**Electric spraying drone, 16 litres**

**Who needs it**
- Farmers and spraying contractors with small or wet fields, where a tractor crushes the crop or gets stuck.
- One operator brings it on a pickup, sprays all day and changes tanks and batteries at the field's edge.

**Product**
- A battery-powered multirotor that sprays liquid crop protection.
- 400 a year.

**Targets**
- Payload: 16 litres, 16 kg.
- Mass ready to fly, without liquid: 24 kg, of which the battery is 6 kg.
- Packed for transport, battery in: at most 0.95 × 0.95 × 0.70 m. Packing needs no tools.
- Peak thrust: at least 1.5 times the full take-off weight, for gusts.
- Spray flow: at least 2 L/min over a swath of at least 4 m.
- One battery empties one full tank, with at least 30% of its charge left.
- One person changes the tank or the battery without tools.

**Environment**
- 0 to 45 °C, dust, spray drift, spilt chemicals and a daily rinse with a hose.
- Landings on stubble and rough ground.

**Must fit**
- Our 14-cell pack: 51.8 V, 20 Ah, 162 × 100 × 243 mm. Its lead leaves at the top. One broad face has a catch slot, 54 × 6.8 mm, centred 140 mm above the base.

**Cost**
- Factory cost of 2,500 US dollars with the battery. Tooling must pay back at 400 a year.

**Shop and suppliers**
- We assemble ourselves. Within a day's drive are firms for casting, forging, stamping, welding, machining, tube and sheet work, composites, 3D printing, plastics and rubber moulding, coating and circuit boards.

The designer's answer:

**What 42 kg in the air asks for**

1. **Drives sized for 42 kg.** The brief adds up to 40 kg, but my estimate of the craft with its wiring is about 26 kg before liquid. Each of four rotors then hovers at 42 × 9.81 / 4 = 103 N. The structure is sized for 172 N per rotor.

2. **Four rotors, 820 mm across.** Six would need two more arms, joints, motors and controllers, which the cost aim doesn't allow. The price is that the craft can't fly on after losing a drive. The flight controller must therefore hold it to 7 m/s and 5 m above the ground, and cut the other drives within 0.5 s of losing one; neither is proved yet. Falling takes 1.0 s, so it lands about 7 × (0.5 + 1.0) = 11 m on. The boundary set for each flight stays 30 m from people, the operator included, which leaves room for the kick of the last three drives and for position errors. Ideal hover power falls as diameter grows, so 700 mm propellers would need 17% more. The closest discs, at the rear, are 1,124 − 820 = 304 mm apart.

**Keeping balance while the tank empties**

3. **Tank in the middle, battery behind, pump and flight electronics ahead.** The tank's body runs from 116 mm behind the rotors' centre to 104 mm ahead, so emptying it hardly shifts the balance. A pack lying on the tank, whose top is 580 mm above the ground, would reach 680 mm and have to come off at every tank change.

4. **Two side beams with the tank hung between them.** Beams and arm stubs are 40 × 40 × 2 mm aluminium box. The tank's 240 mm body drops between beams 244 mm apart, and its shoulders rest on them. At each end the boxes are bolted between a floor and a deck of 2 mm sheet. A front arm brings 172 N × 0.525 m = 90 N m to its outer stub bolts, or 2.1 kN in each sheet. A welded frame would lose temper at the joints, and a bent stub couldn't be replaced. A spacer round each through bolt keeps the box from closing.

**Getting 1.39 m into a pickup**

5. **Arms fold level, 124°.** Without blades the open craft is 1.39 m wide. Arms that come off would need power plugs opened in the field. A rear arm folded down would reach 536 mm below its pin, which is only 470 mm above the ground. The front stubs are 215 mm long and the rear ones 88 mm, so the front arms lie outside the rear ones. The folded rotor axes are 99 mm apart sideways, for motors 90 mm across. The pin's 3 N m of friction alone would hold a folded arm, with about 2.2 kg at its end, only up to a slope of about 20°: 2.2 × 9.81 × 0.417 × sin 20° = 3.1 N m. So a hook-and-loop strap on each side takes a turn round the front leg and both nozzle rods, and grips itself. The two straps, 25 × 700 mm, come in the craft's box and stay in the pickup during flight. They aren't in the model yet.

6. **A threaded sleeve locks each joint.** The joint carries 172 N × 0.417 m = 72 N m. A lever catch pulls on one side only. An M50 × 1.5 sleeve surrounds the joint, bears on a cone and draws the faces together all round. A greased O-ring is meant to resist loosening, which needs a vibration test. The joint has an 18 mm bore for the cables.

7. **Carbon arm tubes, 40 × 37 mm.** Bending at the rear socket's mouth is 172 N × 348 mm / 1,683 mm³ = 36 MPa. Aluminium tubes of this size would add 0.32 kg, and mass is already over.

**Drive and propeller**

8. **Direct drive at 100 rpm/V.** Hover takes 39 A × 0.095 = 3.7 N m of the motor's rated 4.2 N m. Peak is 6.2 N m, giving 170 N. We buy the stator and magnet ring, and turn the base, bell and shaft. The motor stands on its controller's case, which is clamped to the arm. Lift passes through a shaft clip to the lower 6901 bearing and a ledge in the base.

9. **Pivoting blades in glass-filled nylon.** They swing together for packing, and rotation straightens them. At 4,300 rpm each pulls 0.069 kg × 0.18 m × (450 rad/s)² = 2.5 kN. An 8 mm steel bush, held in a hub below and a strap above, takes this in double shear. The nylon roots still need an overspeed test.

**Liquid and current kept apart**

10. **Two nozzles under each rotor.** The downwash carries the spray into the crop. Eight at 0.3 L/min give 2.4 L/min, from a 5 L/min diaphragm pump. Main hoses are 12 mm and arm hoses 8 mm, in push-in fittings.

11. **Two closed electronics bays.** Upturned floor and deck edges, foam dams and sealant close each bay toward the tank. Hover takes 4 × 29 + 2 = 118 A and full thrust about 265 A, through a plug rated 180 A and 300 A peak. Heavy wires end in ring lugs, so an arm can be changed without soldering. Power runs forward inside the right beam and signals inside the left.

12. **Tall skids.** Each is one 25 × 1.5 mm tube with both legs and the runner. Nozzle tips stand 143 mm above flat ground. Bolted crossbars tie the skids together.

**Making it at 400 a year**

- *Beams, stubs, nozzle rods:* sawn 6063-T6, drilled in jigs, anodised. The motor clamps are sawn from two extrusions of our own section.
- *Floors, decks, cradle, plates:* laser-cut, bent 5052-H32. No press tools; all bends share a 2 mm radius.
- *Joint halves, sleeves, motor bases and bells:* turned 6061-T6, milled where needed. The joint parts are hard anodised for wear.
- *Controller cases and leg spigots:* milled 6061-T6.
- *Hubs and straps:* 7075-T6, milled and laser-cut.
- *Shafts, bushes, latch pivots:* turned 303 stainless.
- *Skids:* 6061 tube, bent soft with 50 mm radii, then aged and powder coated.
- *Blades, nozzle forks, hose rings:* injection moulded; 3,200 blades a year justify the tools.
- *Tank:* rotationally moulded HDPE. *Covers:* vacuum-formed ASA with 2° of draft. Blow and injection moulds this large wouldn't pay back.
- *Latches and battery guides:* laser-cut acetal. *Dams and gaskets:* die-cut.
- *Bought:* battery, motor cores, controllers, carbon tubes, pump, nozzles, fittings, radars, flight electronics, arm straps.

**Assembly and service**

1. Equip the floors, add beams, leg spigots and stubs, drop in the spacers and bolt on the decks.
2. Fit the battery cradle, skids and crossbars.
3. Fit the inner joint halves and main socket.
4. Build each arm aside with its drive and nozzles. Pin the outer joint half, slide on the sleeve, thread the cables, then glue and rivet the arm.
5. Screw down the lugs through the deck windows. Fit pump, radars and electronics.
6. Add tank, hoses, covers, propellers and battery, and last the latches. The arm straps go into the box.

To change the tank, pull the battery's plug, pull off two hoses, turn two latches and lift. To change the battery, pull its plug, turn one latch and lift.

**Check against the brief**

- *16 litres:* to be tested by filling. I reckon 11.7 L in the body plus 4.5 L in the shoulders, up to the filler's lower lip, which leaves only about 1% to spare; if it falls short, the shoulders must grow.
- *24 kg without liquid:* missed, about 26 kg.
- *Packed size:* met, about 0.81 × 0.84 × 0.63 m of 0.95 × 0.95 × 0.70 m, blades and skids included.
- *Your pack:* fits as drawn, 162 × 100 mm between guides 162.6 mm and walls 104 mm apart. The 6 mm latch meets its slot at 140 mm.
- *Thrust:* met by calculation, 4 × 170 / 412 = 1.65 against 1.5; to be confirmed with the pack giving 265 A.
- *Flow:* met, 2.4 L/min for the 2 asked. *Swath:* to be tested.
- *Charge left:* to be tested. A hover averaging 87 A for 6.7 min uses 9.7 of 20 Ah.
- *Changes and packing without tools:* met as drawn; sleeves, latches, plug and hoses work by hand. One person's lift of a full tank, over 16 kg, is to be tried.
- *Heat:* missed until the motors have stood a full hover at 45 °C. *Cold:* to be tested with the pack at 0 °C.
- *Dust, rinsing, rough landings:* to be tested. The bays are meant to keep out spray and spills, not immersion.
- *Spilt chemicals:* not shown. Polyurethane hoses, ASA covers and PC lamps need soaking in the products sprayed, and other materials if they swell or crack.
- *Cost:* not costed. Parts and the tools' payback must be worked out before release. Four rotors, bent sheet, the formed covers and the rotationally moulded tank serve it.

Weak spots: a full hover uses 88% of the motors' rated torque, which leaves little for hot days. The arm straps are loose: if one is lost, a folded arm may swing on a steep slope, so the box must hold a spare pair. There is no stop button; the handset disarms the drives and the plug isolates them. When the handset's signal fails, the flight controller has to be set to stop the drives of a landed craft within 1 s, so that nobody has to reach past turning blades for the plug.

**Next steps**

Neither of these is settled in the model that follows, and both hold up its release.

1. *Hot motors:* hover with a full tank at 45 °C and measure the windings; if they overheat, larger motors are needed, which add mass.
2. *Mass:* I see no cheap way to save 2 kg, as the arms are already carbon. Does the buyer accept 26 kg?

design.py (build123d, millimetres) builds the pieces and their assembly, and ends with product, the parts list, where each made piece names the folder of its shop programs. Part 1 of 4:

FILE: design.py
import functools
import math

from build123d import *

# A 16 litre spraying quadcopter. The nose points to +y. On an arm, x runs outward and z = 0 is the tube's axis.

# Screws: clearance holes, and the depth that a tap drill runs past the thread
CLEAR = {3: 3.4, 4: 4.5, 5: 5.5}
PITCH = {3: 0.5, 4: 0.7, 5: 0.8}
RUN_OUT = 3
CLINCH_HOLE, RIVNUT_HOLE, RIVNUT_HEAD = 5.4, 6, 1  # self-clinching nut and blind rivet nut, M4
COUNTERSINK = {3: 6.8, 5: 11.6}  # ISO 10642

# Centre frame
AXIS_Z = 470
BOX, BOX_WALL = 40, 2
SHEET, BEND_R = 2, 2
FLOOR_Z, DECK_Z = AXIS_Z - BOX / 2 - SHEET, AXIS_Z + BOX / 2
BEAM_X, BEAM_REAR, BEAM_FRONT = 142, -250, 172
BEAM_IN, BEAM_OUT = BEAM_X - BOX / 2, BEAM_X + BOX / 2
BOLT_OFFSET, BEAM_BOLT_Y = 13, 164
SPACER_D, SPACER_WALL, SPACER_LENGTH, SPACER_HOLE = 8, 1.5, BOX - BOX_WALL - 0.2, 8.1  # round each bolt that crosses a box; it drops in through the top wall
STUB_END = {"front": (280, 355), "rear": (193, -333)}
STUB_ANGLE = {"front": 36, "rear": -34}
STUB_LENGTH = {"front": 215, "rear": 88}
STUB_BOLTS = {"front": (-205, -140), "rear": (-80, -60)}
ARM_LENGTH = {"front": 385, "rear": 445}
# Each bay is closed toward the tank by a bulkhead of its floor, a flange of its deck and a foam dam. The seams between them take a bead of sealant.
BULKHEAD_HALF, RELIEF = BEAM_IN - 0.5, 2
BULKHEADS = {"front": (139, 37.5, 90), "rear": (-237, 39.5, 112)}  # y, height, angle
DECK_FLANGES = {"front": [(137, -90, 314, 26)], "rear": [(-251, 90, 2 * BULKHEAD_HALF, 20), (-360, -90, 180, 10)]}  # y, heading, width, height; they keep the deck from buckling
WING_X = BULKHEAD_HALF + RELIEF
FRONT_PLAN = [(WING_X, BULKHEADS["front"][0], 0), (WING_X, 104, 3), (BEAM_OUT, 104, 3), (BEAM_OUT, 170, 30), (213, 249, 10), (102, 373.7, 16)]
REAR_PLAN = [(WING_X, BULKHEADS["rear"][0], 0), (WING_X, -198, 3), (160, -198, 3), (160, -296, 40), (123, -364.7, 6)]
FRONT_DECK = [(161, DECK_FLANGES["front"][0][0], 2), (161, 170, 30), (212, 249, 10), (101, 372, 16)]
REAR_DECK = [(WING_X, DECK_FLANGES["rear"][0][0], 0), (WING_X, -236, 2), (161, -236, 3), (159, -294, 40), (123, DECK_FLANGES["rear"][1][0], 6)]
WINDOWS = {"front": (188, 180, 80), "rear": (-303, 150, 78)}  # y, width, length
DAM_T = 8  # its edge stands 1 into the cover, which presses it
DAMS = {"front": [(163.3, DECK_Z + SHEET, 0), (161.7, 536.7, 3), (135, 555.4, 38), (90, 570, 38), (0, 574.1, 0)],
        "rear": [(164.5, DECK_Z + SHEET, 0), (163.8, 510.8, 4), (127, 521.7, 40), (102, 540.2, 20), (80, 544.3, 80), (50, 546.4, 120), (0, 546.7, 0)]}
DECK_PORTS = [(62, 257), (-72, 256)]
LIP_WIDTH, LIP_HEIGHT = 130, 32
TAB_Y, TAB_WIDTH, TAB_HEIGHT = -261, 16, 22
ARM_TIE, DECK_TIES, TIE_HOLE, TIE_PITCH = 12, {"front": (104, 193), "rear": (106, -267)}, 5, 12
GROMMETS = {"front": [(58, 258), (18, 264)], "rear": [(80, -328)]}

# Covers. A crown row is y, then (x, z) from the middle outward.
COVER_WALL, COVER_DRAFT, COVER_EDGE, SKIRT_Z = 2, 2, 5, 444
REAR_COVER_PLAN = [(167.2, -200, 0), (167.2, -294, 110), (127, -373, 12)]
REAR_COVER_EDGE, REAR_NOTCH = -235, (72, 56, 12)
REAR_CROWN = [
    (-195, [(0, 551), (45, 551), (85, 549), (106, 543), (122, 529), (145, 519), (180, 511)]),
    (-240, [(0, 549), (45, 549), (85, 547), (106, 541), (122, 528), (145, 518), (180, 509)]),
    (-305, [(0, 541), (45, 539), (85, 533), (106, 527), (122, 520), (145, 512), (180, 501)]),
    (-380, [(0, 521), (45, 519), (85, 512), (106, 506), (122, 502), (145, 495), (180, 483)]),
]
PANEL_HALF, PANEL_SIDE_Z, PANEL_TOP_Z, PANEL_DEPTH, PANEL_RAMP, PANEL_STEP = 107, 492, 508, 2, 6, 3
FRONT_COVER_PLAN = [(166, 90, 0), (166, 168, 30), (219, 249, 14), (105, 380, 20)]
FRONT_COVER_EDGE = [(0, 129), (124, 129), (145, 108), (180, 108)]
FRONT_CROWN = [
    (85, [(0, 580), (95, 577), (130, 557), (235, 498)]),
    (178, [(0, 570), (85, 566), (128, 553), (235, 490)]),
    (250, [(0, 556), (70, 553), (110, 542), (235, 494)]),
    (320, [(0, 538), (55, 536), (90, 531), (235, 478)]),
    (390, [(0, 514), (40, 513), (70, 510), (235, 452)]),
]
BEAM_NOTCH_Y, NOTCH_PLAY = 141, 1
COVER_SCREW_X, COVER_SCREW_Z, SIDE_SCREW_Y, SIDE_SCREW_Z = 51, 473, 156, 466  # the side screw stands clear of the leg's bolts
COVER_WASHER, COVER_WASHER_FITTED = (8, 4.2, 1), 0.9  # soft, so that the skirt doesn't crack
LAMP_HOLE = 8

# Tank
TANK_WALL, TANK_ROUND, TANK_BLEND = 3, 10, 4
TANK_BOTTOM, TANK_HALF, TANK_REAR, TANK_FRONT, TANK_CORNER, TANK_DRAFT = 243, 120, -116, 104, 18, 1
SHOULDER_PLAN = [(120, -121), (160, -81), (160, 85), (120, 125)]
SHOULDER_END = [(-160, 490), (160, 490), (160, 524), (108, 580), (-97, 580), (-160, 531)]
SHOULDER_SIDE = [(-121, 490), (125, 490), (125, 578), (-25, 578), (-100, 564), (-121, 540)]
HANDLE_Y, HANDLE_WIDTH = 38, 36
HANDLE_OUT = [(-90, 556), (126, 556), (98, 630), (-62, 630)]  # its left foot stands clear of the neck
HANDLE_IN = [(-56, 550), (90, 550), (76, 604), (-42, 604)]
FILLER_AT, FILLER_LEAN = (-129, 10, 562), 38
NECK_D, NECK_HEIGHT, NECK_ROOT, NECK_MOUTH = 90, 25, 24, 76
NECK_PITCH, NECK_TURNS, NECK_START, RIDGE, RIDGE_PLAY = 4, 2, 11.5, (2.4, 0.8, 1.5), 0.3  # a moulded ridge is foot, crest, height
CAP_D, CAP_HEIGHT, CAP_TOP, CAP_RIBS = 100, 21, 3, 16
STRAINER_DEPTH, STRAINER_RIM, GASKET_T, GASKET_FITTED = 60, 1.5, 2, 1.6
GRIP_X, GRIP_LENGTH, GRIP_HEIGHT = 146, 40, 11  # a finger recess under each shoulder
OUTLET_Y, SPOUT_ROUND = 50, 4
OUTLET_HOLE, OUTLET_FLANGE, OUTLET_HEIGHT, OUTLET_MOUTH = 44, (68, 3), 17, 36  # a moulded spigot, spin-welded into the bottom
OUTLET_THREAD, OUTLET_PITCH, OUTLET_NUT = 47.8, 2.309, (56, 13)  # G 1 1/2
OUTLET_PORT, OUTLET_DROP, OUTLET_WAYS = 36, 13, (-60, -135)
PEG_AT, PEG_D, PEG_HEIGHT = [(88, -86), (63, OUTLET_Y)], 18, 30  # the front pegs stand 25 further in
TANK_FOOT, TANK_FOOT_HEIGHT = 28, 41  # the tank stands on them with its outlet 4 clear of the ground
TANK_STOP, TANK_STOP_X, TANK_STOP_Z = (20, 8), 70, {"front": 509, "rear": 460}  # rubber buffers before and behind it

# Propeller, 820 across. A blade row is radius, leading edge, trailing edge, pitch angle, thickness.
PIVOT_R, ROOT_D, ROOT_T, ROOT_WEB, ROOT_BLEND = 40, 30, 8, 4.2, 2.5
BLADE_ROWS = [
    (46, 13, -13, 0, 7.2), (60, 16, -16, 4, 6.4), (80, 18, -25, 14, 4.5), (105, 21, -37, 19, 4.3), (135, 23, -42, 19, 4.3),
    (190, 22, -38, 15, 4.1), (250, 20, -32, 12, 3.7), (320, 17, -24, 10, 3), (380, 13, -16, 8, 2.2), (410, 6, -12, 7, 1.6),
]
BLADE_EDGE = 0.8
SHANK_CORES, SHANK_CORE_X, SHANK_CORE = [(8.4, 1.5), (2.9, 0.8), (-2.6, 0)], 26, (26, 1.4)  # y and top of three grooves under the thick shank
HUB_T, HUB_WIDTH, HUB_PCD, SPIGOT_D = 7, 36, 31, 10
STRAP_T, STRAP_EYE, STRAP_WAIST, STRAP_SLOT = 3, 24, 13, (30, 5)
WASHER_D, WASHER_T = 16, 1.6
WAVE_FITTED, BLADE_WAVE = 0.8, (15, 8.2, 0.25)  # 1.2 high when free; its 85 N keep each blade where it is put
ROOT_Z = WASHER_T + ROOT_T / 2
STRAP_Z = 2 * ROOT_Z + WAVE_FITTED
BUSH_D, BUSH_PLAY, BUSH_BORE, BUSH_PILOT = 8, 0.03, 5.1, 2.5  # seated in hub and strap, it takes the blade's pull off the bolt
BUSH_LENGTH = BUSH_PILOT + STRAP_Z + STRAP_T
PIVOT_WASHER, PIVOT_SUNK = (15, 5.3, 1), 0.2  # the bolt's head lies in the hub's underside
BLADE_SWING = (115, 145)  # backward and forward until it meets a hub screw

# Arms: end, side, the rotor's hand, and the bearing of its blades
ARMS = [("front", 1, 1, -16), ("front", -1, -1, -42), ("rear", 1, -1, 28), ("rear", -1, 1, 0)]
TUBE_D, TUBE_WALL, TUBE_START, TUBE_PAST = 40, 1.5, 46, 14

# Folding joint; its pin is on the +y side
PLUG, PLUG_LENGTH, PLUG_BORE, PLUG_SCREWS = 35.7, 38, 18, (-7, -31)
FLANGE_D, FLANGE_T, BARREL_D = 56, 3, 48
SEAL_X, SEAL_BORE, SEAL_CORD, SEAL_GROOVE_D, SEAL_GROOVE_W = 6.5, 46, 2, 46.6, 2.6  # greased, and squeezed 11%
PIN_X, PIN_Y, PIN_D, KNUCKLE = 28, 15, 5, 5
PIN_LENGTH, PIN_WALL, PIN_SLOT = 28, 1, 0.6  # ISO 8752
EAR_HOLE, TONGUE_HOLE = PIN_D - 0.05, PIN_D - 0.02  # the spring pin stays in the ears, and its 3 N m of drag in the tongue keep a folded arm folded
TONGUE, EARS, KNUCKLE_PLAY, FLAT_X = 15, 30, 0.2, 22
SWING_X, SWING_Y, CHEEK_R, FOLD = 41, 7.5, 3.5, 124
THREAD_D, THREAD_PITCH, THREAD_FROM, THREAD_TO = 50, 1.5, 10.5, 21.5  # M50 x 1.5 on the plug, greased
STOP_X = round(PIN_X - (BARREL_D / 2 - PIN_Y - (THREAD_D / 2 - PIN_Y) * math.cos(math.radians(FOLD))) / math.sin(math.radians(FOLD)), 2)
CONE_X, CONE_ANGLE = 47.5, 30  # the sleeve bears on the socket's cone and draws the butt faces together
SOCKET_D, SOCKET_END, SOCKET_BORE = 43.5, 97, 40.2
SOCKET_SEAM = (80, 1, 0.2)  # x, width, depth
RIVETS, RIVET_D, RIVET_HOLE, RIVET_SINK, RIVET_SUNK = (63, 88), 3.2, 3.3, 5.8, 0.1  # flush, so that the sleeve slides over them
SLEEVE_D, SLEEVE_NOSE_D, SLEEVE_BORE, SLEEVE_TRAVEL = 59, 54, THREAD_D + 0.15, 54
SLEEVE_MOUTH, SLEEVE_WAIST, SLEEVE_NOSE, SLEEVE_END = FLANGE_T + 0.6, 36, 47, 55
SLEEVE_THREAD, SLEEVE_CORE, SLEEVE_THROAT = (12, 24), 48.4, 44
FLUTES, FLUTE_D, FLUTE_RUN, FLUTE_ROOT = 10, 10, 4, 27.2
RING_X = {"front": 215, "rear": 245}
RING_WALL, RING_WIDTH, RING_LUG, RING_SLIT, RING_HOSE_Z, RING_SCREW_Z = 2.2, 8, 6.5, 1.5, -26, -35

# Drive, about the rotor's axis
MOUNT_FROM, MOUNT_TO, MOUNT_WIDTH, MOUNT_GAP, MOUNT_WALL = -48, 48, 62, 0.5, 2.5  # the split stays open, so the screws, set to 1.2 N m, squeeze the tube; past the tube's end it is filled with silicone
SADDLE_TOP, CAP_BOTTOM, CAP_PAD, CAP_EAR = 24, -25, 38, 10
MOUNT_RIVET_X, MOUNT_RIVET_D, MOUNT_RIVET_HOLE = -36, 4, 4.1  # it sets the motor upright on the tube and keeps it so
CLAMP_SCREWS = [(x, y) for x in (-38, 10) for y in (26.5, -26.5)]
LEAD_HOLE_X, LEAD_HOLE_D = 28, 26
CASE_FROM, CASE_TO, CASE_FLOOR_T, CASE_TOP, CASE_ROOF, CASE_CORNER = -78, 46, 1.5, 48, 3, 7
CASE_BOTTOM, CASE_BOSS = SADDLE_TOP + CASE_FLOOR_T, 9
FIN_FROM, FIN_TO, FIN_WIDTH, FIN_HEIGHT, FIN_GROOVES, FIN_GROOVE_W = -75, -47, 45, 8, (-69, -61, -53), 4
CASE_SCREWS, CASE_SCREW_BOSS = [(-72.5, 26), (-72.5, -26)], 13
ESC_FROM, ESC_TO, ESC_WIDTH, ESC_HEIGHT = -73, -28, 42, 15
MOTOR_PCD, PHASE_HOLE, PHASE_HOLE_D, PHASE_WEB = 44, (26, 15), 23, 1.5
INLET_D, INLET_R, INLET_ANGLES = 8, 38, (66, 82, 98, 114)  # cooling air enters on both sides of the case
BASE_D, BASE_TOP, BOSS_D, BOSS_SHOULDER_D, STATOR_SEAT, BOSS_TOP = 90, 53, 32, 36, 60, 86
BEARING_BORE, BEARING_RACE, BEARING_D, BEARING_W, BEARING_Z, BEARING_LEDGE = 12, 15.8, 24, 6, (52, 80), 21  # 6901 with C3 clearance
BEARING_SEAT = BEARING_D + 0.02  # H7: the outer rings slide in with retaining compound, so no pressing crosses the balls
STATOR_D, STATOR_Z, STATOR_H, TOOTH_ROOT, SLOTS, POLES = 81, 56, 30, 27, 36, 40
BELL_D, YOKE_BORE, YOKE_Z, BELL_Z, BELL_TOP, BELL_ROOF = 89, 86, 54, 91, 96, 2
YOKE_PRESS, YOKE_UNDERCUT = 0.06, (85.5, 0.8)  # the magnet ring is pressed onto the bell with 175 C retaining compound, which holds it when frost eases the fit
BELL_INSIDE, BELL_PAD = 82, 42
VANES, VANE_T, VANE_Z, VANE_ROUND = 10, 2, 89.5, 5.2  # a radial fan under the roof
VENT_CUTTER, VENT_HEIGHT, VENT_DEPTH = 25, 3, 5.5
SHAFT_END, SHAFT_HEAD, SHAFT_HEAD_T, SHAFT_FIT, SHAFT_PRESS, SHAFT_WAIST, CLIP_GROOVE = 49, 16, 1.5, 0.01, 0.04, 11.8, (11.5, 1.1)
HUB_TOP = BELL_TOP + HUB_T
LAMP_D, LAMP_LENGTH, LAMP_SPIGOT = 40, 16, 5
LAMP_SPIGOT_D = TUBE_D - 1  # it is bedded in silicone in the tightened clamp
LAMP_PADS = (MOUNT_TO - LAMP_SPIGOT, -10, -8)  # soldered, and sealed with silicone

# Nozzle rod and fork
ROD_D, ROD_WALL, ROD_TOP, ROD_BOTTOM = 20, 1.5, -28, -195
ROD_FLANGE_D, ROD_FLANGE_T, ROD_SOCKET_D, ROD_SOCKET_END, ROD_PLAY = 46, 3, 25, -50, 0.2
ROD_SCREWS = [(x, y) for x in (-10, 10) for y in (14.2, -14.2)]
ROD_BOLTS = (-41, -182)
FORK_TOP, FORK_Z, FORK_ENDS, FORK_END_Z, FORK_WALL = -170, -196, (-178, 85), -224, 2.2
FORK_WIDTH, FORK_HEIGHT, FORK_BOSS_D, FORK_BOSS_TOP, FORK_BOSS_END = 14.5, 22, 15.2, -210, -243
NOZZLE_THREAD, NOZZLE_PITCH, NOZZLE_GRIP, NOZZLE_LENGTH, NOZZLE_VALVE_Z = 10, 1, 20, 62, -38  # M10 x 1
NOZZLE_CORD, NOZZLE_GLAND_D, NOZZLE_GLAND = 1.5, 12.4, 2  # an O-ring seals each nozzle on its elbow's stem
ELBOW_STEM = FORK_BOSS_TOP - FORK_BOSS_END + NOZZLE_GLAND + NOZZLE_GRIP
WYE_X, WYE_Z, WYE_SPREAD, WYE_UP, WYE_DOWN = -17, -122, 9, 30, 11
ELBOW_HEIGHT, ELBOW_REACH, ELBOW_TURN = 9, 19, (0, 150)

# Landing gear
LEG_D, LEG_WALL, LEG_BEND_R, LEG_SPLAY, LEG_RAKE = 25, 1.5, 50, 20, 26
SKID_Y, LEG_SPAN, KNEE_Z, HEEL, HUMP, HUMP_Z = -47, 176, 395, 163, 95, 120
FOOT_D, FOOT_BORE, FOOT_LENGTH, FOOT_Y = 34, 24, 86, 237
SPIGOT_PLATE, SPIGOT_T, SPIGOT_PITCH, SPIGOT_LENGTH, SPIGOT_BORE, SPIGOT_PLAY = (36, 50), 4, 38, 30, 14, 0.3
LEG_TOP, LEG_BOLT_Z = FLOOR_Z - SPIGOT_T, 432
NUT_PLATE_WIDTH, NUT_PLATE_T = 35, 5
BAR_D, BAR_WALL, BAR_Z, BAR_FLAT, BAR_TIP, BAR_DRAIN = 16, 1.5, {"front": 172, "rear": 238}, 21, 8, 2
BAND_T, BAND_WIDTH, BAND_BORE, BAND_OPEN, BAND_BOLT, BAND_EAR = 0.8, 25, 24.6, 20, 27, 34

# Battery and cradle
BATTERY, BATTERY_Y, BATTERY_Z = (162, 100, 243), -178, 305
BATTERY_LEAD, BATTERY_LEAD_LEAN = (66, 6), 40
CRADLE_HALF, CRADLE_GAP, CRADLE_GUIDE, CRADLE_EAR = 84, 52, 16, 20
CRADLE_WINDOWS = [(41, 388, 42, 86), (41, 322, 42, 15)]  # x, z, width, height
CRADLE_SCREW, CRADLE_SCREW_Z, TRAY_SCREW, TRAY_SCREW_Z, TRAY_RIM = 12, (462, 478), 10, 317, 17
FLARE_HALF, FLARE_Z, FLARE_LENGTH, FLARE_ANGLE = 76, 473, 15, 20  # the walls' tops lead the pack in
GUIDE, GUIDE_T, GUIDE_SCREWS = [(81.3, 452, 2), (98, 452, 2), (98, 503, 3), (92, 503, 2), (81.3, 470, 20)], 12, [(91, 460), (92, 480)]  # and these from the sides
PAD, PAD_X, PAD_Z = (10, 16, 3), 69, (322, 460)  # foam, squeezed to 2 by the pack's corners
SOCKET_Y, SOCKET_BODY, SOCKET_SCREWS, SOCKET_FOOT = -172, (20, 38, 32), (48, 16), 3
MAIN_PLUG_HEIGHT, BOOT_HEIGHT = 10, 22

# Turn latches under the frame: two reach into the tank's flanks and one into the battery. A wave washer keeps each where it is turned.
LATCH_NOSE, LATCH_TAIL, LATCH_WIDTH, LATCH_T, LATCH_PLAY = 29, 20, 20, 6, 0.4
LATCH_PIVOT_D, LATCH_HEAD_D, LATCH_HEAD_T, LATCH_WAVE = 10, 17, 1.5, (16, 10.2, 0.2)
TANK_LATCH_Y, BATTERY_LATCH_Y, LATCH_POCKET = -13, -247, 54

# Spray system
MAIN_HOSE, ARM_HOSE, NOZZLE_HOSE, PORT, PORT_DEPTH, PIPE_LENGTH = 12, 8, 6, 24, 12, 44
PUMP_X, LINE_Y, LINE_Z, PUMP_PORT = -4, 226, 387, 46
PUMP_HEAD, PUMP_MOTOR_D, PUMP_LENGTH, PUMP_BACK = (60, 52, 46), 48, 123, 30
PUMP_SCREWS = [(x, z) for x in (-32, 32) for z in (-35, -80)]
PUMP_PLATE, PUMP_PLATE_BOLTS, PUMP_PLATE_EAR = (-88, 88, 292), (-68, 68), 20
FEED_TEE_X = PUMP_X - PUMP_PORT + 2 * PORT_DEPTH - PIPE_LENGTH - PORT
FEED_STEP = PIPE_LENGTH + 2 * (PORT - PORT_DEPTH)
FEED_SWIVEL = (-7, -30)  # of the tee and the elbow, toward their hoses
INTAKE_X = 2 * PUMP_X - FEED_TEE_X
METER_LENGTH = 64
FRONT_TEE, TEE_EYE = (FEED_TEE_X, 286, FLOOR_Z - 7), 13
CLIP_T, CLIP_WIDTH, CLIP_REACH, CLIP_GAP, MAIN_CABLE = 1.2, 10, 8, 0.2, 17.5
CLIP_LEGS = 2 * CLIP_T + CLIP_GAP
CLIP_SLEEVE_D, CLIP_SLEEVE_HEAD = 6, 0.8  # it carries a leg bolt's preload past the nylon clip
FLOOR_CLIPS = {"front": (105, 286), "rear": (55, -296)}
DRAIN_X, DRAIN_BACK, DRAIN_TAIL = -127, 18, 120

# Sensors and electronics
RADAR_X, RADAR_PLATE, RADAR_LEAN, RADAR_CLIP_X, RADAR_CLIP_T = 115, (104, -36, 62), 20, 44, 0.8
RADAR_CLIP_D = BAR_D - 0.3  # as its screw draws it shut
RADAR, RADAR_SCREWS, RADAR_UP, RADAR_LEAD_Y = (76, 70, 20), (64, 56), 42, 22
AERIAL_X, AERIAL_D, AERIAL_LENGTH, AERIAL_PITCH = -105, 9, 98, 0.75
CAMERA_Y, CAMERA, CAMERA_SCREWS, CAMERA_PORT = 345, (70, 30, 30), 56, 10
KEY_HOLE = 8  # in the deck over each camera screw
BOARD, BOARD_T, BOARD_HOLES, BOARD_Y = (96, 80), 2, (86, 70), {"front": 188, "rear": -303}
CONTROLLER, CONTROLLER_AT = (72, 48, 16), (0, 268)
POWER_MODULE, POWER_MODULE_AT = (34, 46, 14), (92, 299)
RECEIVER, RECEIVER_AT = (48, 36, 14), (-76, 302)
COMPASS_D, COMPASS_H, COMPASS_AT = 46, 14, (0, 344)
SOCKET_Z = 8
# The heavy wires end in ring lugs, screwed to brass terminals through the decks' windows. A pair is x, y and the way its wires leave.
TERMINAL_D, TERMINAL_HEIGHT, TERMINAL_HOLE, TERMINAL_PITCH, LUG_T = 10, 10, 6.4, 18, 1
TERMINAL_SCREW, TERMINAL_WASHER, TERMINAL_WASHER_FITTED = 10, (11, 1.2), 1.4  # the conical washer, 1.55 high when free, keeps the lug pressed as its tin beds in
ARM_TERMINALS, LINK_TERMINALS = {"J2": (28, 24, 1), "J3": (-28, 24, -1)}, (-10, 24, 1)
TERMINALS = {"front": {**ARM_TERMINALS, "J1": LINK_TERMINALS}, "rear": {**ARM_TERMINALS, "J8": LINK_TERMINALS, "J1": (18, -23, 1)}}
VOLTS, ARM_AMPS, PHASE_AMPS, PUMP_AMPS, MODULE_AMPS = 51.8, 29, 39, 1.2, 0.8  # in a hover at 42 kg
LINK_AMPS = 2 * ARM_AMPS + PUMP_AMPS + MODULE_AMPS
# Sockets of the cased units: x, y, the way out, pins of the JST GH plug
CONTROLLER_SOCKETS = {"motors": (-24, -24, (0, -1, 0), 7), "terrain": (36, -18, (1, 0, 0), 4), "obstacle": (36, -9, (1, 0, 0), 4), "flow": (36, 0, (1, 0, 0), 3),
                      "power": (36, 16, (1, 0, 0), 5), "compass": (22, 24, (0, 1, 0), 6), "radio": (-24, 24, (0, 1, 0), 5)}
RECEIVER_SOCKETS = {"camera": (4, -18, (0, -1, 0), 4), "radio": (24, 12, (1, 0, 0), 5)}

# Grommets and standoff, as sold
GROMMET = {"front": (20, 15, 25), "rear": (25, 19, 30), "lead": (20, 15, 25), "phase": (18, 12, 22)}  # hole in the panel, bore, flange diameter
GROMMET_F = 2  # flange thickness, each side
STANDOFF_M = 3  # thread, major diameter
STANDOFF_L = 8  # length
STANDOFF_AF = 5.5  # width across flats
STANDOFF_DEPTH = 4.0  # thread depth from each end; half of L where it runs right through

LOW = (Align.CENTER, Align.CENTER, Align.MIN)
HIGH = (Align.CENTER, Align.CENTER, Align.MAX)
SIDES = (1, -1)
AHEAD = {"front": 1, "rear": -1}
RIGHT, LEFT, FORE, AFT, UP, DOWN = (1, 0, 0), (-1, 0, 0), (0, 1, 0), (0, -1, 0), (0, 0, 1), (0, 0, -1)


def sin(angle):
    return math.sin(math.radians(angle))


def cos(angle):
    return math.cos(math.radians(angle))


def tan(angle):
    return math.tan(math.radians(angle))


def spot(place, x, y, z):
    """Where a point of a placed piece lies."""
    return tuple(round(v, 4) for v in (place * Pos(x, y, z)).position)


def way(place, x, y, z):
    """Where a direction of a placed piece points."""
    return tuple(round(v, 9) for v in (place * Pos(x, y, z)).position - place.position)


def grid(width, length):
    return [(width / 2, length / 2), (-width / 2, length / 2), (-width / 2, -length / 2), (width / 2, -length / 2)]


def both_sides(half):
    """A right half outline and its mirror image."""
    return [*half, *((-p[0], *p[1:]) for p in reversed(half) if p[0])]


def outline(corners, inset=0.0, radius=0.0):
    """A face through corners (x, y) or (x, y, radius), drawn in by inset."""
    points = [p[:2] for p in corners]
    if sum(a[0] * b[1] - a[1] * b[0] for a, b in zip(points, points[1:] + points[:1])) < 0:
        points.reverse()
    with BuildSketch(mode=Mode.PRIVATE) as sketch:
        Polygon(*points, align=None)
        for x, y, *own in corners:
            if r := own[0] if own else radius:
                fillet(sketch.vertices().sort_by_distance((x, y, 0))[0], r)
        if inset:
            offset(amount=-inset, kind=Kind.INTERSECTION)
    return sketch.sketch.face()


def across(y):
    """The plane at y whose sketch reads (x, z); its normal points to -y."""
    return Plane.XZ.offset(-y)


def sunk(row, depth):
    """The points of a crown row, moved to lie depth under its surface."""
    points = [Vector(p) for p in both_sides(row[::-1])]
    ways = [(b - a).normalized() for a, b in zip(points, points[1:])]
    tangents = [(a + b).normalized() for a, b in zip(ways[:1] + ways, ways + ways[-1:])]
    return [(p.X - depth * t.Y, p.Y + depth * t.X) for p, t in zip(points, tangents)]


def stub_place(end, side):
    """The frame of an arm, at the outer end of its stub."""
    x, y = STUB_END[end]
    return Location((side * x, y, AXIS_Z), (0, 0, STUB_ANGLE[end] if side > 0 else 180 - STUB_ANGLE[end]))


# ---------------------------------------------------------------- covers

def dome(plan, crown, inset, creased):
    """A cover's solid form: a drafted skirt under a lofted crown."""
    with BuildPart(mode=Mode.PRIVATE) as part:
        for y, row in crown:
            points = sunk(row, inset)
            with BuildSketch(across(y)):
                with BuildLine():
                    if creased:
                        FilletPolyline(*points, radius=40 - inset)
                    else:
                        Spline(*points)
                    Polyline(points[-1], (points[-1][0], SKIRT_Z - 40), (points[0][0], SKIRT_Z - 40), points[0])
                make_face()
        loft()
        extrude(Plane.XY.offset(SKIRT_Z) * outline(both_sides(plan), inset), 150, taper=COVER_DRAFT, mode=Mode.INTERSECT)
        skirt = [f for f in part.faces() if abs(f.normal_at().Z) < 0.1 and abs(f.center().Y - plan[0][1]) > 10]
        top = [e for f in part.faces() if f.normal_at().Z > 0.5 for e in f.edges()]
        fillet([e for f in skirt for e in f.edges() if e in top], COVER_EDGE - inset)
    return part.part


def panel_arch(inset):
    half, side, low = PANEL_HALF - inset, PANEL_SIDE_Z - 2 * inset, SKIRT_Z - 10
    with BuildSketch(mode=Mode.PRIVATE) as sketch:
        with BuildLine():
            ThreePointArc((half, side), (0, PANEL_TOP_Z - 2 * inset), (-half, side))
            Polyline((-half, side), (-half, low), (half, low), (half, side))
        make_face()
        fillet(sketch.vertices().group_by(Axis.Y)[-1], 12 - inset)
    return sketch.sketch.face()


@functools.cache
def rear_dome(inset):
    tail = Plane((0, REAR_COVER_PLAN[-1][1] + inset, SKIRT_Z), (1, 0, 0), (0, -cos(COVER_DRAFT), sin(COVER_DRAFT)))
    with BuildPart(mode=Mode.PRIVATE) as part:
        add(dome(REAR_COVER_PLAN, REAR_CROWN, inset, creased=False))
        steps = ((PANEL_DEPTH / 2, -PANEL_RAMP / 2), (-PANEL_DEPTH, PANEL_RAMP))
        loft([tail.offset(out) * Pos(0, -SKIRT_Z) * panel_arch(ramp) for out, ramp in steps], mode=Mode.SUBTRACT)
    return part.part


@functools.cache
def front_dome(inset):
    return dome(FRONT_COVER_PLAN, FRONT_CROWN, inset, creased=True)


FLANGE_Z = FLOOR_Z + SHEET + BEND_R


def lip_place(end):
    """The lip at a floor's tip, which leans with the cover's skirt; y runs up it and z inward."""
    tip = (FRONT_PLAN if end == "front" else REAR_PLAN)[-1][1]
    return Location((0, tip, FLANGE_Z), (0, 0, 90 - 90 * AHEAD[end])) * Rot(90 + COVER_DRAFT, 0, 0) * Pos(0, 0, -SHEET - BEND_R)


def cover_screws(end):
    """Each screw's seat on a cover's skirt, and the way its head faces."""
    lip, (plan, y) = lip_place(end), (FRONT_COVER_PLAN, SIDE_SCREW_Y) if end == "front" else (REAR_COVER_PLAN, TAB_Y)
    flank = plan[0][0] - (SIDE_SCREW_Z - 3.8 - SKIRT_Z) * tan(COVER_DRAFT)
    return [(spot(lip, s * COVER_SCREW_X, COVER_SCREW_Z - FLANGE_Z, -COVER_WALL), way(lip, *DOWN)) for s in SIDES] + [((s * flank, y, SIDE_SCREW_Z), (s, 0, 0)) for s in SIDES]


def cover_edge(end):
    """The right half of a cover's open edge, seen from above."""
    if end == "front":
        return FRONT_COVER_EDGE
    wide, narrow, deep = REAR_NOTCH
    return [(0, REAR_COVER_EDGE - deep), (narrow, REAR_COVER_EDGE - deep), (wide, REAR_COVER_EDGE), (180, REAR_COVER_EDGE)]


def cover_waste(end):
    """What is routed off at a cover's open edge."""
    *inner, outer = cover_edge(end)[1:]
    return outline(both_sides([*((x, y, 10) for x, y in inner), outer, (outer[0], 0)]))


def cover(end, form):
    with BuildPart() as part:
        add(form(0))
        add(form(COVER_WALL), mode=Mode.SUBTRACT)
        extrude(Plane.XY.offset(SKIRT_Z) * cover_waste(end), 150, mode=Mode.SUBTRACT)
        with Locations(*(stub_place(end, s) * Pos(-STUB_LENGTH[end] / 2, 0, BOX / 2 + NOTCH_PLAY) for s in SIDES)):
            Box(STUB_LENGTH[end], BOX + 2 * NOTCH_PLAY, 60, align=HIGH, mode=Mode.SUBTRACT)
        if end == "front":
            with Locations((0, BEAM_NOTCH_Y - 30, DECK_Z + NOTCH_PLAY)):
                Box(400, 60, 60, align=HIGH, mode=Mode.SUBTRACT)
        else:
            with Locations((0, REAR_COVER_PLAN[-1][1], SKIRT_Z)):
                Box(2 * PANEL_HALF, 20, PANEL_STEP, align=LOW, mode=Mode.SUBTRACT)
            with Locations(lip_place(end) * Pos(0, AXIS_Z - FLANGE_Z)):
                Cylinder(LAMP_HOLE / 2, 16, mode=Mode.SUBTRACT)
        with Locations(*(Plane(at, z_dir=out) for at, out in cover_screws(end))):
            Cylinder(CLEAR[4] / 2, 10, mode=Mode.SUBTRACT)
    return part.part


def make_front_cover():
    return cover("front", front_dome)


def make_rear_cover():
    return cover("rear", rear_dome)


# ---------------------------------------------------------------- tank

FILLER = Location(FILLER_AT, (0, -FILLER_LEAN, 0))
OUTLET = Location((0, OUTLET_Y, TANK_BOTTOM), (180, 0, 0))
PEGS = [Location((s * x, y, TANK_BOTTOM), (180, 0, 0)) for s in SIDES for x, y in PEG_AT]


def spout(d, height, root, inset):
    """A peg that stands on z = 0, with a flared root."""
    r, slip = d / 2 - inset, inset * tan(22.5)
    with BuildPart(mode=Mode.PRIVATE) as part:
        revolve(Plane.XZ * outline([(0, -root), (r + 7, -root), (r + 7, -4 - slip), (r, 3 - slip), (r, height - inset, SPOUT_ROUND - inset), (0, height - inset)]))
    return part.part


def ridge(d, start, outward=1):
    """The turns of a moulded thread that stands on diameter d, on a neck or in a cap."""
    foot, crest, height = RIDGE
    half = [(foot / 2, -0.4), (foot / 2, -0.1), (crest / 2, height)]
    section = Plane.XZ * outline([(d / 2 + outward * rise, z) for z, rise in both_sides(half)])
    with BuildPart(mode=Mode.PRIVATE) as turn:
        with BuildLine():
            Helix(NECK_PITCH, NECK_PITCH, d / 2)
        sweep(section, is_frenet=True)
    return [Location((0, 0, start + k * NECK_PITCH), (0, 0, 60)) * turn.part for k in range(NECK_TURNS)]


@functools.cache
def tank_form(inset):
    """The tank's outside, or with inset the room in it."""
    edge = TANK_ROUND - inset
    with BuildPart(mode=Mode.PRIVATE) as shoulders:
        extrude(Plane.XY.offset(DECK_Z) * outline(both_sides(SHOULDER_PLAN), inset), 100)
        extrude(Plane.XZ * outline(SHOULDER_END, inset), 200, both=True, mode=Mode.INTERSECT)
        extrude(Plane.YZ * outline(SHOULDER_SIDE, inset), 200, both=True, mode=Mode.INTERSECT)
        fillet(shoulders.edges(), edge)
    with BuildPart(mode=Mode.PRIVATE) as belly:
        x, c = TANK_HALF, TANK_CORNER
        plan = both_sides([(x - c, TANK_REAR), (x, TANK_REAR + c), (x, TANK_FRONT - c), (x - c, TANK_FRONT)])
        extrude(Plane.XY.offset(DECK_Z + 20) * outline(plan, inset), TANK_BOTTOM + inset - DECK_Z - 20, taper=TANK_DRAFT)
        fillet(belly.edges(), edge)
    with BuildPart(mode=Mode.PRIVATE) as handle:
        extrude(across(HANDLE_Y) * outline([(x, z, 16 * (z > 600)) for x, z in HANDLE_OUT], inset), HANDLE_WIDTH / 2 - inset, both=True)
        extrude(across(HANDLE_Y) * outline([(x, z, 8 * (z > 600)) for x, z in HANDLE_IN], -inset), HANDLE_WIDTH, both=True, mode=Mode.SUBTRACT)
        fillet([e for f in handle.faces().filter_by(Axis.Y) for e in f.edges() if e.center().Z > HANDLE_OUT[0][1] + 5], edge - 2)
    with BuildPart(mode=Mode.PRIVATE) as neck:
        revolve(turned([(0, -NECK_ROOT), (NECK_D - 2 * inset, -NECK_ROOT), (NECK_D - 2 * inset, NECK_HEIGHT - inset, SPOUT_ROUND - inset), (0, NECK_HEIGHT - inset)]))
    with BuildPart(mode=Mode.PRIVATE) as pocket:
        with Locations((BEAM_X, TANK_LATCH_Y, FLOOR_Z + SHEET - LATCH_T / 2)):
            Box(2 * (LATCH_NOSE + 1 + inset), LATCH_POCKET + 2 * inset, LATCH_T + 2 * (LATCH_PLAY + inset))
        fillet(pocket.edges(), 1.5 + inset)
    with BuildPart(mode=Mode.PRIVATE) as grip:
        flanks = both_sides([(GRIP_LENGTH / 2, DECK_Z + GRIP_HEIGHT), (GRIP_LENGTH / 2 + GRIP_HEIGHT, DECK_Z - GRIP_HEIGHT)])
        extrude(Pos(GRIP_X - inset, TANK_LATCH_Y) * (Plane.YZ * outline(flanks, -inset)), 30, dir=RIGHT)
        fillet(grip.edges(), 3 + inset)
    with BuildPart(mode=Mode.PRIVATE) as part:
        add(shoulders.part)
        for limb, blend in ((FILLER * neck.part, TANK_BLEND - 1), (handle.part, TANK_BLEND), (belly.part, TANK_BLEND / 2)):
            trunk = part.part
            add(limb)
            fillet(new_edges(trunk, limb, combined=part.part), blend + inset)
        for recess in (pocket.part, grip.part):
            add([recess, recess.mirror(Plane.YZ)], mode=Mode.SUBTRACT)
        with Locations(*PEGS):
            add(spout(PEG_D, PEG_HEIGHT, 10, inset))
        if not inset:
            with Locations(FILLER):
                add(ridge(NECK_D, NECK_START))
    return part.part


def make_tank():
    with BuildPart() as part:
        add(tank_form(0))
        add(tank_form(TANK_WALL), mode=Mode.SUBTRACT)
        with Locations(FILLER * Pos(0, 0, NECK_HEIGHT)):
            Cylinder(NECK_MOUTH / 2, 4 * TANK_WALL, mode=Mode.SUBTRACT)
        with Locations(OUTLET):
            Cylinder(OUTLET_HOLE / 2, 4 * TANK_WALL, mode=Mode.SUBTRACT)
    return part.part


# ---------------------------------------------------------------- propeller

def aerofoil(radius, lead, trail, pitch, thick, hand):
    """A cambered blade section with blunt edges."""
    shares = ((0, 0), (0.08, 0.55), (0.3, 1), (0.65, 0.68), (1, 0))
    side = lambda sign, rise: [(hand * (y := lead + (trail - lead) * t), y * tan(pitch) + sign * (BLADE_EDGE / 2 + rise * f * (thick - BLADE_EDGE))) for t, f in shares]
    camber = 0.5 + 0.35 * min((radius - BLADE_ROWS[0][0]) / 50, 1)
    back, face = side(1, camber), side(-1, 1 - camber)
    with BuildSketch(Plane.YZ.offset(radius - PIVOT_R), mode=Mode.PRIVATE) as sketch:
        with BuildLine():
            Spline(*back)
            Line(back[-1], face[-1])
            Spline(*face[::-1])
            Line(face[0], back[0])
        make_face()
    return sketch.sketch.face()


def blade(hand):
    """A blade along +x from its pivot; hand 1 turns anticlockwise, seen from above."""
    with BuildPart() as part:
        loft([aerofoil(*row, hand) for row in BLADE_ROWS])
        r, t = ROOT_D / 2, ROOT_T / 2
        revolve(Plane.XZ * outline([(0, -t), (r - 0.2, -t, ROOT_BLEND), (r, 0), (r - 0.2, t, ROOT_BLEND), (0, t)]).rotate(Axis.Y, 180))
        for s in SIDES:  # the root is cored from both sides
            revolve(Plane.XZ * outline([(7.5, s * t), (8, s * ROOT_WEB / 2), (10.5, s * ROOT_WEB / 2), (11, s * t)]), mode=Mode.SUBTRACT)
        for y, z in SHANK_CORES:
            with BuildSketch(Plane.XY.offset(z)), Locations((SHANK_CORE_X, hand * y)):
                SlotOverall(*SHANK_CORE)
            extrude(amount=-ROOT_T, taper=-1.5, mode=Mode.SUBTRACT)
        Cylinder(BUSH_D / 2 + 0.1, 2 * ROOT_T, mode=Mode.SUBTRACT)
    return part.part


def make_blade_ccw():
    return blade(1)


def make_blade_cw():
    return blade(-1)


PIVOTS = [(s * PIVOT_R, 0) for s in SIDES]
HUB_SCREWS = [(HUB_PCD / 2 * cos(a), HUB_PCD / 2 * sin(a)) for a in range(45, 360, 90)]
MOTOR_SCREWS = [(MOTOR_PCD / 2 * cos(a), MOTOR_PCD / 2 * sin(a)) for a in range(0, 360, 90)]


def hub_outline():
    return outline(both_sides([(16, HUB_WIDTH / 2, 20), (PIVOT_R + 14, 12, 12), (PIVOT_R + 14, -12, 12), (16, -HUB_WIDTH / 2, 20)]))


def make_hub():
    with BuildPart() as part:
        extrude(hub_outline(), HUB_T)
        Cylinder(SPIGOT_D / 2, HUB_T, align=LOW, mode=Mode.SUBTRACT)
        with Locations(*HUB_SCREWS):
            Hole(CLEAR[4] / 2)
        with Locations(*((*p, HUB_T) for p in PIVOTS)):
            CounterBoreHole(BUSH_BORE / 2, BUSH_D / 2, BUSH_PILOT)
        with Locations(*(Plane((*p, 0), z_dir=DOWN) for p in PIVOTS)):
            CounterSinkHole(BUSH_BORE / 2, COUNTERSINK[5] / 2, counter_sink_angle=90)
    return part.part


BUSH_OUTSIDE = [(BUSH_D - 0.4, BUSH_LENGTH), (BUSH_D - BUSH_PLAY, BUSH_LENGTH - 0.2), (BUSH_D - BUSH_PLAY, 0)]


def make_blade_bush():
    with BuildPart() as part:
        revolve(turned([*BUSH_OUTSIDE, (BUSH_BORE, 0), (BUSH_BORE, BUSH_LENGTH)]))
    return part.part


def strap_blank():
    with BuildSketch(mode=Mode.PRIVATE) as sketch:
        Rectangle(2 * PIVOT_R, STRAP_WAIST)
        with Locations(*PIVOTS):
            Circle(STRAP_EYE / 2)
        fillet([v for v in sketch.vertices() if abs(v.Y) > 1], 15)
        SlotOverall(*STRAP_SLOT, mode=Mode.SUBTRACT)
    return sketch.sketch.face(), [], STRAP_T


STRAP_HOLES = [((*p, STRAP_T), DOWN, BUSH_D, STRAP_T) for p in PIVOTS]


def make_hub_strap():
    strap = folded(*strap_blank())
    with BuildPart() as part:
        add(strap)
        add(bores(STRAP_HOLES), mode=Mode.SUBTRACT)
    return part.part


# ---------------------------------------------------------------- sheet metal
# A blank is its flat face, its flanges and its thickness. A flange is its place on the face's edge
# (x along the bend, y outward), the bend's width and angle (negative: downward), and its own face beyond the bend.

def pierced(face, holes=(), windows=()):
    """A face less round holes (x, y, d) and windows (x, y, width, length, radius)."""
    with BuildSketch(mode=Mode.PRIVATE) as sketch:
        add(face)
        for x, y, d in holes:
            with Locations((x, y)):
                Circle(d / 2, mode=Mode.SUBTRACT)
        for x, y, width, length, radius in windows:
            with Locations((x, y)):
                RectangleRounded(width, length, radius, mode=Mode.SUBTRACT)
    return sketch.sketch.face()


def flange(x, y, heading, width, height, holes=(), angle=90):
    face = pierced(outline(both_sides([(width / 2, 0, 0), (width / 2, height, 3)])), holes)
    return Location((x, y, 0), (0, 0, heading - 90)), width, angle, face


def folded(face, flanges, thickness):
    with BuildPart() as part:
        extrude(face, thickness, dir=(0, 0, 1))
        for place, width, angle, leaf in flanges:
            axis = Axis((0, 0, thickness + BEND_R), RIGHT) if angle > 0 else Axis((0, 0, -BEND_R), LEFT)
            revolve(place * (Plane.XZ * outline(both_sides([(width / 2, 0), (width / 2, thickness)]))), axis.located(place), abs(angle))
            extrude(place * leaf.rotate(axis, abs(angle)), thickness, dir=way(place, 0, -sin(angle), cos(angle)))
    return part.part


LEGS = {end: [(s * BEAM_X, SKID_Y + ahead * LEG_SPAN) for s in SIDES] for end, ahead in AHEAD.items()}


def leg_screws(end, outer):
    """The pair of screws in each leg spigot toward the frame's end (outer = 1) or its middle."""
    return [(x + s * BOLT_OFFSET, y + outer * AHEAD[end] * SPIGOT_PITCH / 2) for x, y in LEGS[end] for s in SIDES]


def frame_bolts(end):
    stubs = [spot(stub_place(end, side), x, s * BOLT_OFFSET, 0)[:2] for side in SIDES for x in STUB_BOLTS[end] for s in SIDES]
    return stubs + [(side * BEAM_X + s * BOLT_OFFSET, BEAM_BOLT_Y) for side in SIDES for s in SIDES if end == "front"]


def board_posts(end):
    return [(x, y + BOARD_Y[end]) for x, y in grid(*BOARD_HOLES)]


def clip_screw(end):
    x, y = FLOOR_CLIPS[end]
    return x, y + ARM_HOSE / 2 + CLIP_REACH


PUMP_PLATE_Y = LINE_Y - PUMP_BACK
PUMP_BOLTS = [(x, PUMP_PLATE_Y - SHEET - BEND_R - PUMP_PLATE_EAR / 2) for x in PUMP_PLATE_BOLTS]
TEE_SCREW = (FRONT_TEE[0], FRONT_TEE[1] + TEE_EYE)


def floor_blank(end):
    holes = [(*p, CLEAR[4]) for p in (*frame_bolts(end), *leg_screws(end, 1), *leg_screws(end, -1), clip_screw(end))]
    holes += [(*p, CLEAR[3]) for p in board_posts(end)] + [(*p, GROMMET[end][0]) for p in GROMMETS[end]]
    holes += [(*spot(stub_place(end, side), -STUB_LENGTH[end] - ARM_TIE, s * TIE_PITCH / 2, 0)[:2], TIE_HOLE) for side in SIDES for s in SIDES]
    plan = FRONT_PLAN if end == "front" else REAR_PLAN
    flanges = [flange(0, plan[-1][1], 90 * AHEAD[end], LIP_WIDTH, LIP_HEIGHT,
                      [(s * COVER_SCREW_X, COVER_SCREW_Z - FLANGE_Z, CLINCH_HOLE) for s in SIDES] + [(0, AXIS_Z - FLANGE_Z, LAMP_HOLE)] * (end == "rear"), 90 + COVER_DRAFT)]
    if end == "front":
        holes += [(*p, CLEAR[4]) for p in (*PUMP_BOLTS, TEE_SCREW)]
        holes += [(s * CAMERA_SCREWS / 2, CAMERA_Y, CLEAR[3]) for s in SIDES] + [(0, CAMERA_Y, CAMERA_PORT)]
    else:
        holes.append((0, BATTERY_LATCH_Y, RIVNUT_HOLE + 0.1))
        flanges += [flange(s * plan[2][0], TAB_Y, 90 - 90 * s, TAB_WIDTH, TAB_HEIGHT, [(0, SIDE_SCREW_Z - FLANGE_Z, CLINCH_HOLE)]) for s in SIDES]
    y, height, angle = BULKHEADS[end]
    return pierced(outline(both_sides(plan)), holes), [*flanges, flange(0, y, -90 * AHEAD[end], 2 * BULKHEAD_HALF, height, angle=angle)], SHEET


def make_front_floor():
    return folded(*floor_blank("front"))


def make_rear_floor():
    return folded(*floor_blank("rear"))


def deck_blank(end):
    holes = [(*p, CLEAR[4]) for p in (*frame_bolts(end), *leg_screws(end, 1))]
    if end == "front":
        holes += [(*p, GROMMET[end][0]) for p in DECK_PORTS] + [(s * CAMERA_SCREWS / 2, CAMERA_Y, KEY_HOLE) for s in SIDES]
    holes += [(x, y + DECK_TIES[end][1], TIE_HOLE) for x, y in grid(2 * DECK_TIES[end][0], TIE_PITCH)]
    return pierced(outline(both_sides(FRONT_DECK if end == "front" else REAR_DECK)), holes, [(0, *WINDOWS[end], 15)]), [flange(0, *sizes) for sizes in DECK_FLANGES[end]], SHEET


def make_front_deck():
    return folded(*deck_blank("front"))


def make_rear_deck():
    return folded(*deck_blank("rear"))


def dam_blank(end):
    """y is the height."""
    return outline(both_sides(DAMS[end])), [], DAM_T


def make_front_dam():
    return folded(*dam_blank("front"))


def make_rear_dam():
    return folded(*dam_blank("rear"))


def cradle_wall_blank():
    """A cross member between the beams that runs down as one wall of the battery's cradle; y is the height."""
    guide, ear, low, waist = CRADLE_HALF - SHEET - BEND_R, BEAM_IN - RIVNUT_HEAD - SHEET - BEND_R, BATTERY_Z + BEND_R, AXIS_Z - BOX / 2 + 1
    face = outline(both_sides([(guide, low, 0), (guide, waist, 4), (ear, waist, 0), (ear, DECK_Z - 1, 0), (FLARE_HALF + RELIEF, DECK_Z - 1, 2), (FLARE_HALF + RELIEF, FLARE_Z, 0)]))
    length = waist - 6 - low
    middle = low + length / 2
    flanges = [flange(s * guide, middle, 90 - 90 * s, length, CRADLE_GUIDE) for s in SIDES]
    flanges += [flange(s * ear, AXIS_Z, 90 - 90 * s, BOX - 2, CRADLE_EAR, [(z - AXIS_Z, CRADLE_SCREW, CLEAR[4]) for z in CRADLE_SCREW_Z]) for s in SIDES]
    windows = [(s * x, *size, 4) for x, *size in CRADLE_WINDOWS for s in SIDES] + [(0, FLOOR_Z - LATCH_T / 2, LATCH_POCKET, LATCH_T + 2 * LATCH_PLAY, 1)]
    holes = [(s * x, z, CLEAR[3]) for x, z in GUIDE_SCREWS for s in SIDES]
    return pierced(face, holes, windows), [flange(0, FLARE_Z, 90, 2 * FLARE_HALF, FLARE_LENGTH, angle=-FLARE_ANGLE), *flanges], SHEET


CRADLE_WALL_HOLES = [((s * (CRADLE_HALF - SHEET), TRAY_SCREW_Z, SHEET + BEND_R + TRAY_SCREW), (s, 0, 0), CLEAR[3], SHEET) for s in SIDES]


def make_cradle_wall():
    wall = folded(*cradle_wall_blank())
    with BuildPart() as part:
        add(wall)
        add(bores(CRADLE_WALL_HOLES), mode=Mode.SUBTRACT)
        with Locations(*(Plane(at, z_dir=along) for at, along, *_ in CRADLE_WALL_HOLES)):
            Cone(COUNTERSINK[3] / 2, 0, COUNTERSINK[3] / 2, align=LOW, mode=Mode.SUBTRACT)
    return part.part


GUIDE_HOLES = [((*p, GUIDE_T), DOWN, 3, GUIDE_T) for p in GUIDE_SCREWS]

def guide_blank():
    return outline(GUIDE), [], GUIDE_T


def make_battery_guide():
    guide = folded(*guide_blank())
    with BuildPart() as part:
        add(guide)
        add(bores(GUIDE_HOLES), mode=Mode.SUBTRACT)
    return part.part


def latch_blank():
    """Its nose points to +x."""
    with BuildSketch(mode=Mode.PRIVATE) as sketch:
        with Locations(((LATCH_NOSE - LATCH_TAIL) / 2, 0)):
            SlotOverall(LATCH_NOSE + LATCH_TAIL, LATCH_WIDTH)
        Circle(LATCH_PIVOT_D / 2 + 0.15, mode=Mode.SUBTRACT)
    return sketch.sketch.face(), [], LATCH_T


def make_latch():
    return folded(*latch_blank())


LATCH_HEAD_Z = LATCH_T + WAVE_FITTED
LATCH_TOP = LATCH_HEAD_Z + LATCH_HEAD_T
LATCH_PIVOT = [(LATCH_PIVOT_D - 0.6, RIVNUT_HEAD), (LATCH_PIVOT_D, RIVNUT_HEAD + 0.3), (LATCH_PIVOT_D, LATCH_HEAD_Z), (LATCH_HEAD_D, LATCH_HEAD_Z), (LATCH_HEAD_D, LATCH_TOP)]


def make_latch_pivot():
    with BuildPart() as part:
        revolve(turned([*LATCH_PIVOT, (CLEAR[4], LATCH_TOP), (CLEAR[4], RIVNUT_HEAD)]))
    return part.part


def make_cradle_pad():
    with BuildPart() as part:
        Box(*PAD, align=LOW)
    return part.part


CRADLE_BOLTS = [(BATTERY_Y + s * (CRADLE_GAP - BEND_R - CRADLE_SCREW), z) for s in SIDES for z in CRADLE_SCREW_Z]
TRAY_PITCH = CRADLE_GAP - BEND_R - TRAY_SCREW


def cradle_tray_blank():
    half, length = CRADLE_HALF - BEND_R, 2 * (CRADLE_GAP + SHEET)
    face = pierced(outline(grid(2 * half, length)), [(0, 0, 24)], [(s * x, 0, 11, 70, 5) for x in (30, 56) for s in SIDES])
    holes = [(s * TRAY_PITCH, TRAY_SCREW_Z - BATTERY_Z - BEND_R, CLEAR[3]) for s in SIDES]
    return face, [flange(s * half, 0, 90 - 90 * s, length, TRAY_RIM, holes) for s in SIDES], SHEET


def make_cradle_tray():
    return folded(*cradle_tray_blank())


def pump_plate_blank():
    """It hangs under the front floor; y is the height."""
    left, right, low = PUMP_PLATE
    top, middle = FLOOR_Z - SHEET - BEND_R, (left + right) / 2
    face = outline([(left, top, 0), (left + 35, low, 8), (right - 40, low, 8), (right, top, 0)])
    face = pierced(face, [(PUMP_X + x, LINE_Z + z, CLEAR[4]) for x, z in PUMP_SCREWS], [(PUMP_X + x, 400, 18, 46, 6) for x in (-42, 0, 42)] + [(PUMP_X, 330, 36, 46, 6)])
    return face, [flange(middle, top, 90, right - left, PUMP_PLATE_EAR, [(x - middle, PUMP_PLATE_EAR / 2, CLEAR[4]) for x in PUMP_PLATE_BOLTS])], SHEET


def make_pump_plate():
    return folded(*pump_plate_blank())


RADAR_CLIP_SCREWS = [(s * RADAR_CLIP_X, RADAR_CLIP_D / 2 + CLIP_REACH) for s in SIDES]


def radar_plate_blank():
    width, rear, front = RADAR_PLATE
    face = outline(both_sides([(width / 2, rear, 6), (width / 2, front - 32, 6), (RADAR[0] / 2, front - 10, 6), (RADAR[0] / 2, front, 0)]))
    face = pierced(face, [(*p, CLEAR[3]) for p in grid(*RADAR_SCREWS)] + [(*p, CLEAR[4]) for p in RADAR_CLIP_SCREWS] + [(0, RADAR_LEAD_Y, 14)])
    holes = [(x, y + RADAR_UP, CLEAR[3]) for x, y in grid(*RADAR_SCREWS)] + [(0, RADAR_UP + RADAR_LEAD_Y, 14)]
    return face, [flange(0, front, 90, RADAR[0], RADAR_UP + RADAR[1] / 2, holes, 90 + RADAR_LEAN)], SHEET


def make_radar_plate():
    return folded(*radar_plate_blank())


# ---------------------------------------------------------------- beams and stubs
# A hole is its mouth, the way it runs, its diameter and its depth. One at its screw's own diameter is tapped.

def bores(holes):
    return [Plane(at, z_dir=along) * Solid.make_cylinder(d / 2, depth) for at, along, d, depth in holes]


def box_tube(plane, length, holes):
    with BuildPart() as part:
        with BuildSketch(plane):
            Rectangle(BOX, BOX)
            Rectangle(BOX - 2 * BOX_WALL, BOX - 2 * BOX_WALL, mode=Mode.SUBTRACT)
        extrude(amount=length)
        add(bores(holes), mode=Mode.SUBTRACT)
    return part.part


def spacer_holes(points):
    """The bolt passes the bottom wall, and its spacer the top wall."""
    return [hole for p in points for hole in (((*p, -BOX / 2), UP, CLEAR[4], BOX_WALL), ((*p, BOX / 2), DOWN, SPACER_HOLE, BOX_WALL))]


def beam_holes(side):
    through = [BEAM_BOLT_Y, *(leg_screws(end, 1)[0][1] for end in AHEAD)]
    holes = spacer_holes((s * BOLT_OFFSET, y) for y in through for s in SIDES) + [((0, TANK_LATCH_Y, -BOX / 2), UP, RIVNUT_HOLE, BOX_WALL)]
    holes += [((s * BOLT_OFFSET, leg_screws(end, -1)[0][1], -BOX / 2), UP, CLEAR[4], BOX_WALL) for end in AHEAD for s in SIDES]
    flank = lambda s, y, z, d: ((s * BOX / 2, y, z - AXIS_Z), (-s, 0, 0), d, BOX_WALL)
    holes += [flank(-side, y, z, RIVNUT_HOLE) for y, z in CRADLE_BOLTS] + [flank(side, SIDE_SCREW_Y, SIDE_SCREW_Z, RIVNUT_HOLE)]
    return holes + [flank(side, SOCKET_Y + y, AXIS_Z + z, RIVNUT_HOLE) for y, z in grid(*SOCKET_SCREWS) if side > 0]


def make_right_beam():
    return box_tube(across(BEAM_FRONT), BEAM_FRONT - BEAM_REAR, beam_holes(1))


def make_left_beam():
    return box_tube(across(BEAM_FRONT), BEAM_FRONT - BEAM_REAR, beam_holes(-1))


def stub_holes(end):
    holes = [((x, s * BOLT_OFFSET, -BOX / 2), UP, CLEAR[4], BOX) for x in PLUG_SCREWS for s in SIDES]
    holes += spacer_holes((x, s * BOLT_OFFSET) for x in STUB_BOLTS[end] for s in SIDES)
    return holes + [((AERIAL_X, 0, -BOX / 2), UP, 6, BOX_WALL)] * (end == "front")


def make_front_stub():
    return box_tube(Plane.YZ, -STUB_LENGTH["front"], stub_holes("front"))


def make_rear_stub():
    return box_tube(Plane.YZ, -STUB_LENGTH["rear"], stub_holes("rear"))


# ---------------------------------------------------------------- folding joint

def turned(profile):
    """The half section through (diameter, z) points, to be revolved about z."""
    return Plane.XZ * outline([(d / 2, *rest) for d, *rest in profile])


def turned_x(profile):
    """The half section through (diameter, x) points, to be revolved about x."""
    return outline([(x, d / 2) for d, x in profile])


def knuckle(root, tip):
    """An ear or tongue round the pin, seen from above."""
    return outline([(root, PIN_Y - KNUCKLE, 0), (tip, PIN_Y - KNUCKLE, 0), (tip, PIN_Y + KNUCKLE, KNUCKLE), (root, PIN_Y + KNUCKLE, 0)])


PLUG_HOLES = [((x, s * BOLT_OFFSET, z * PLUG / 2), (0, 0, -z), 4, 10) for x in PLUG_SCREWS for s in SIDES for z in SIDES]
PLUG_OUTSIDE = [(BARREL_D, PIN_X + KNUCKLE), (BARREL_D, THREAD_TO), (THREAD_D, THREAD_TO - 1), (THREAD_D, FLANGE_T), (FLANGE_D, FLANGE_T)]
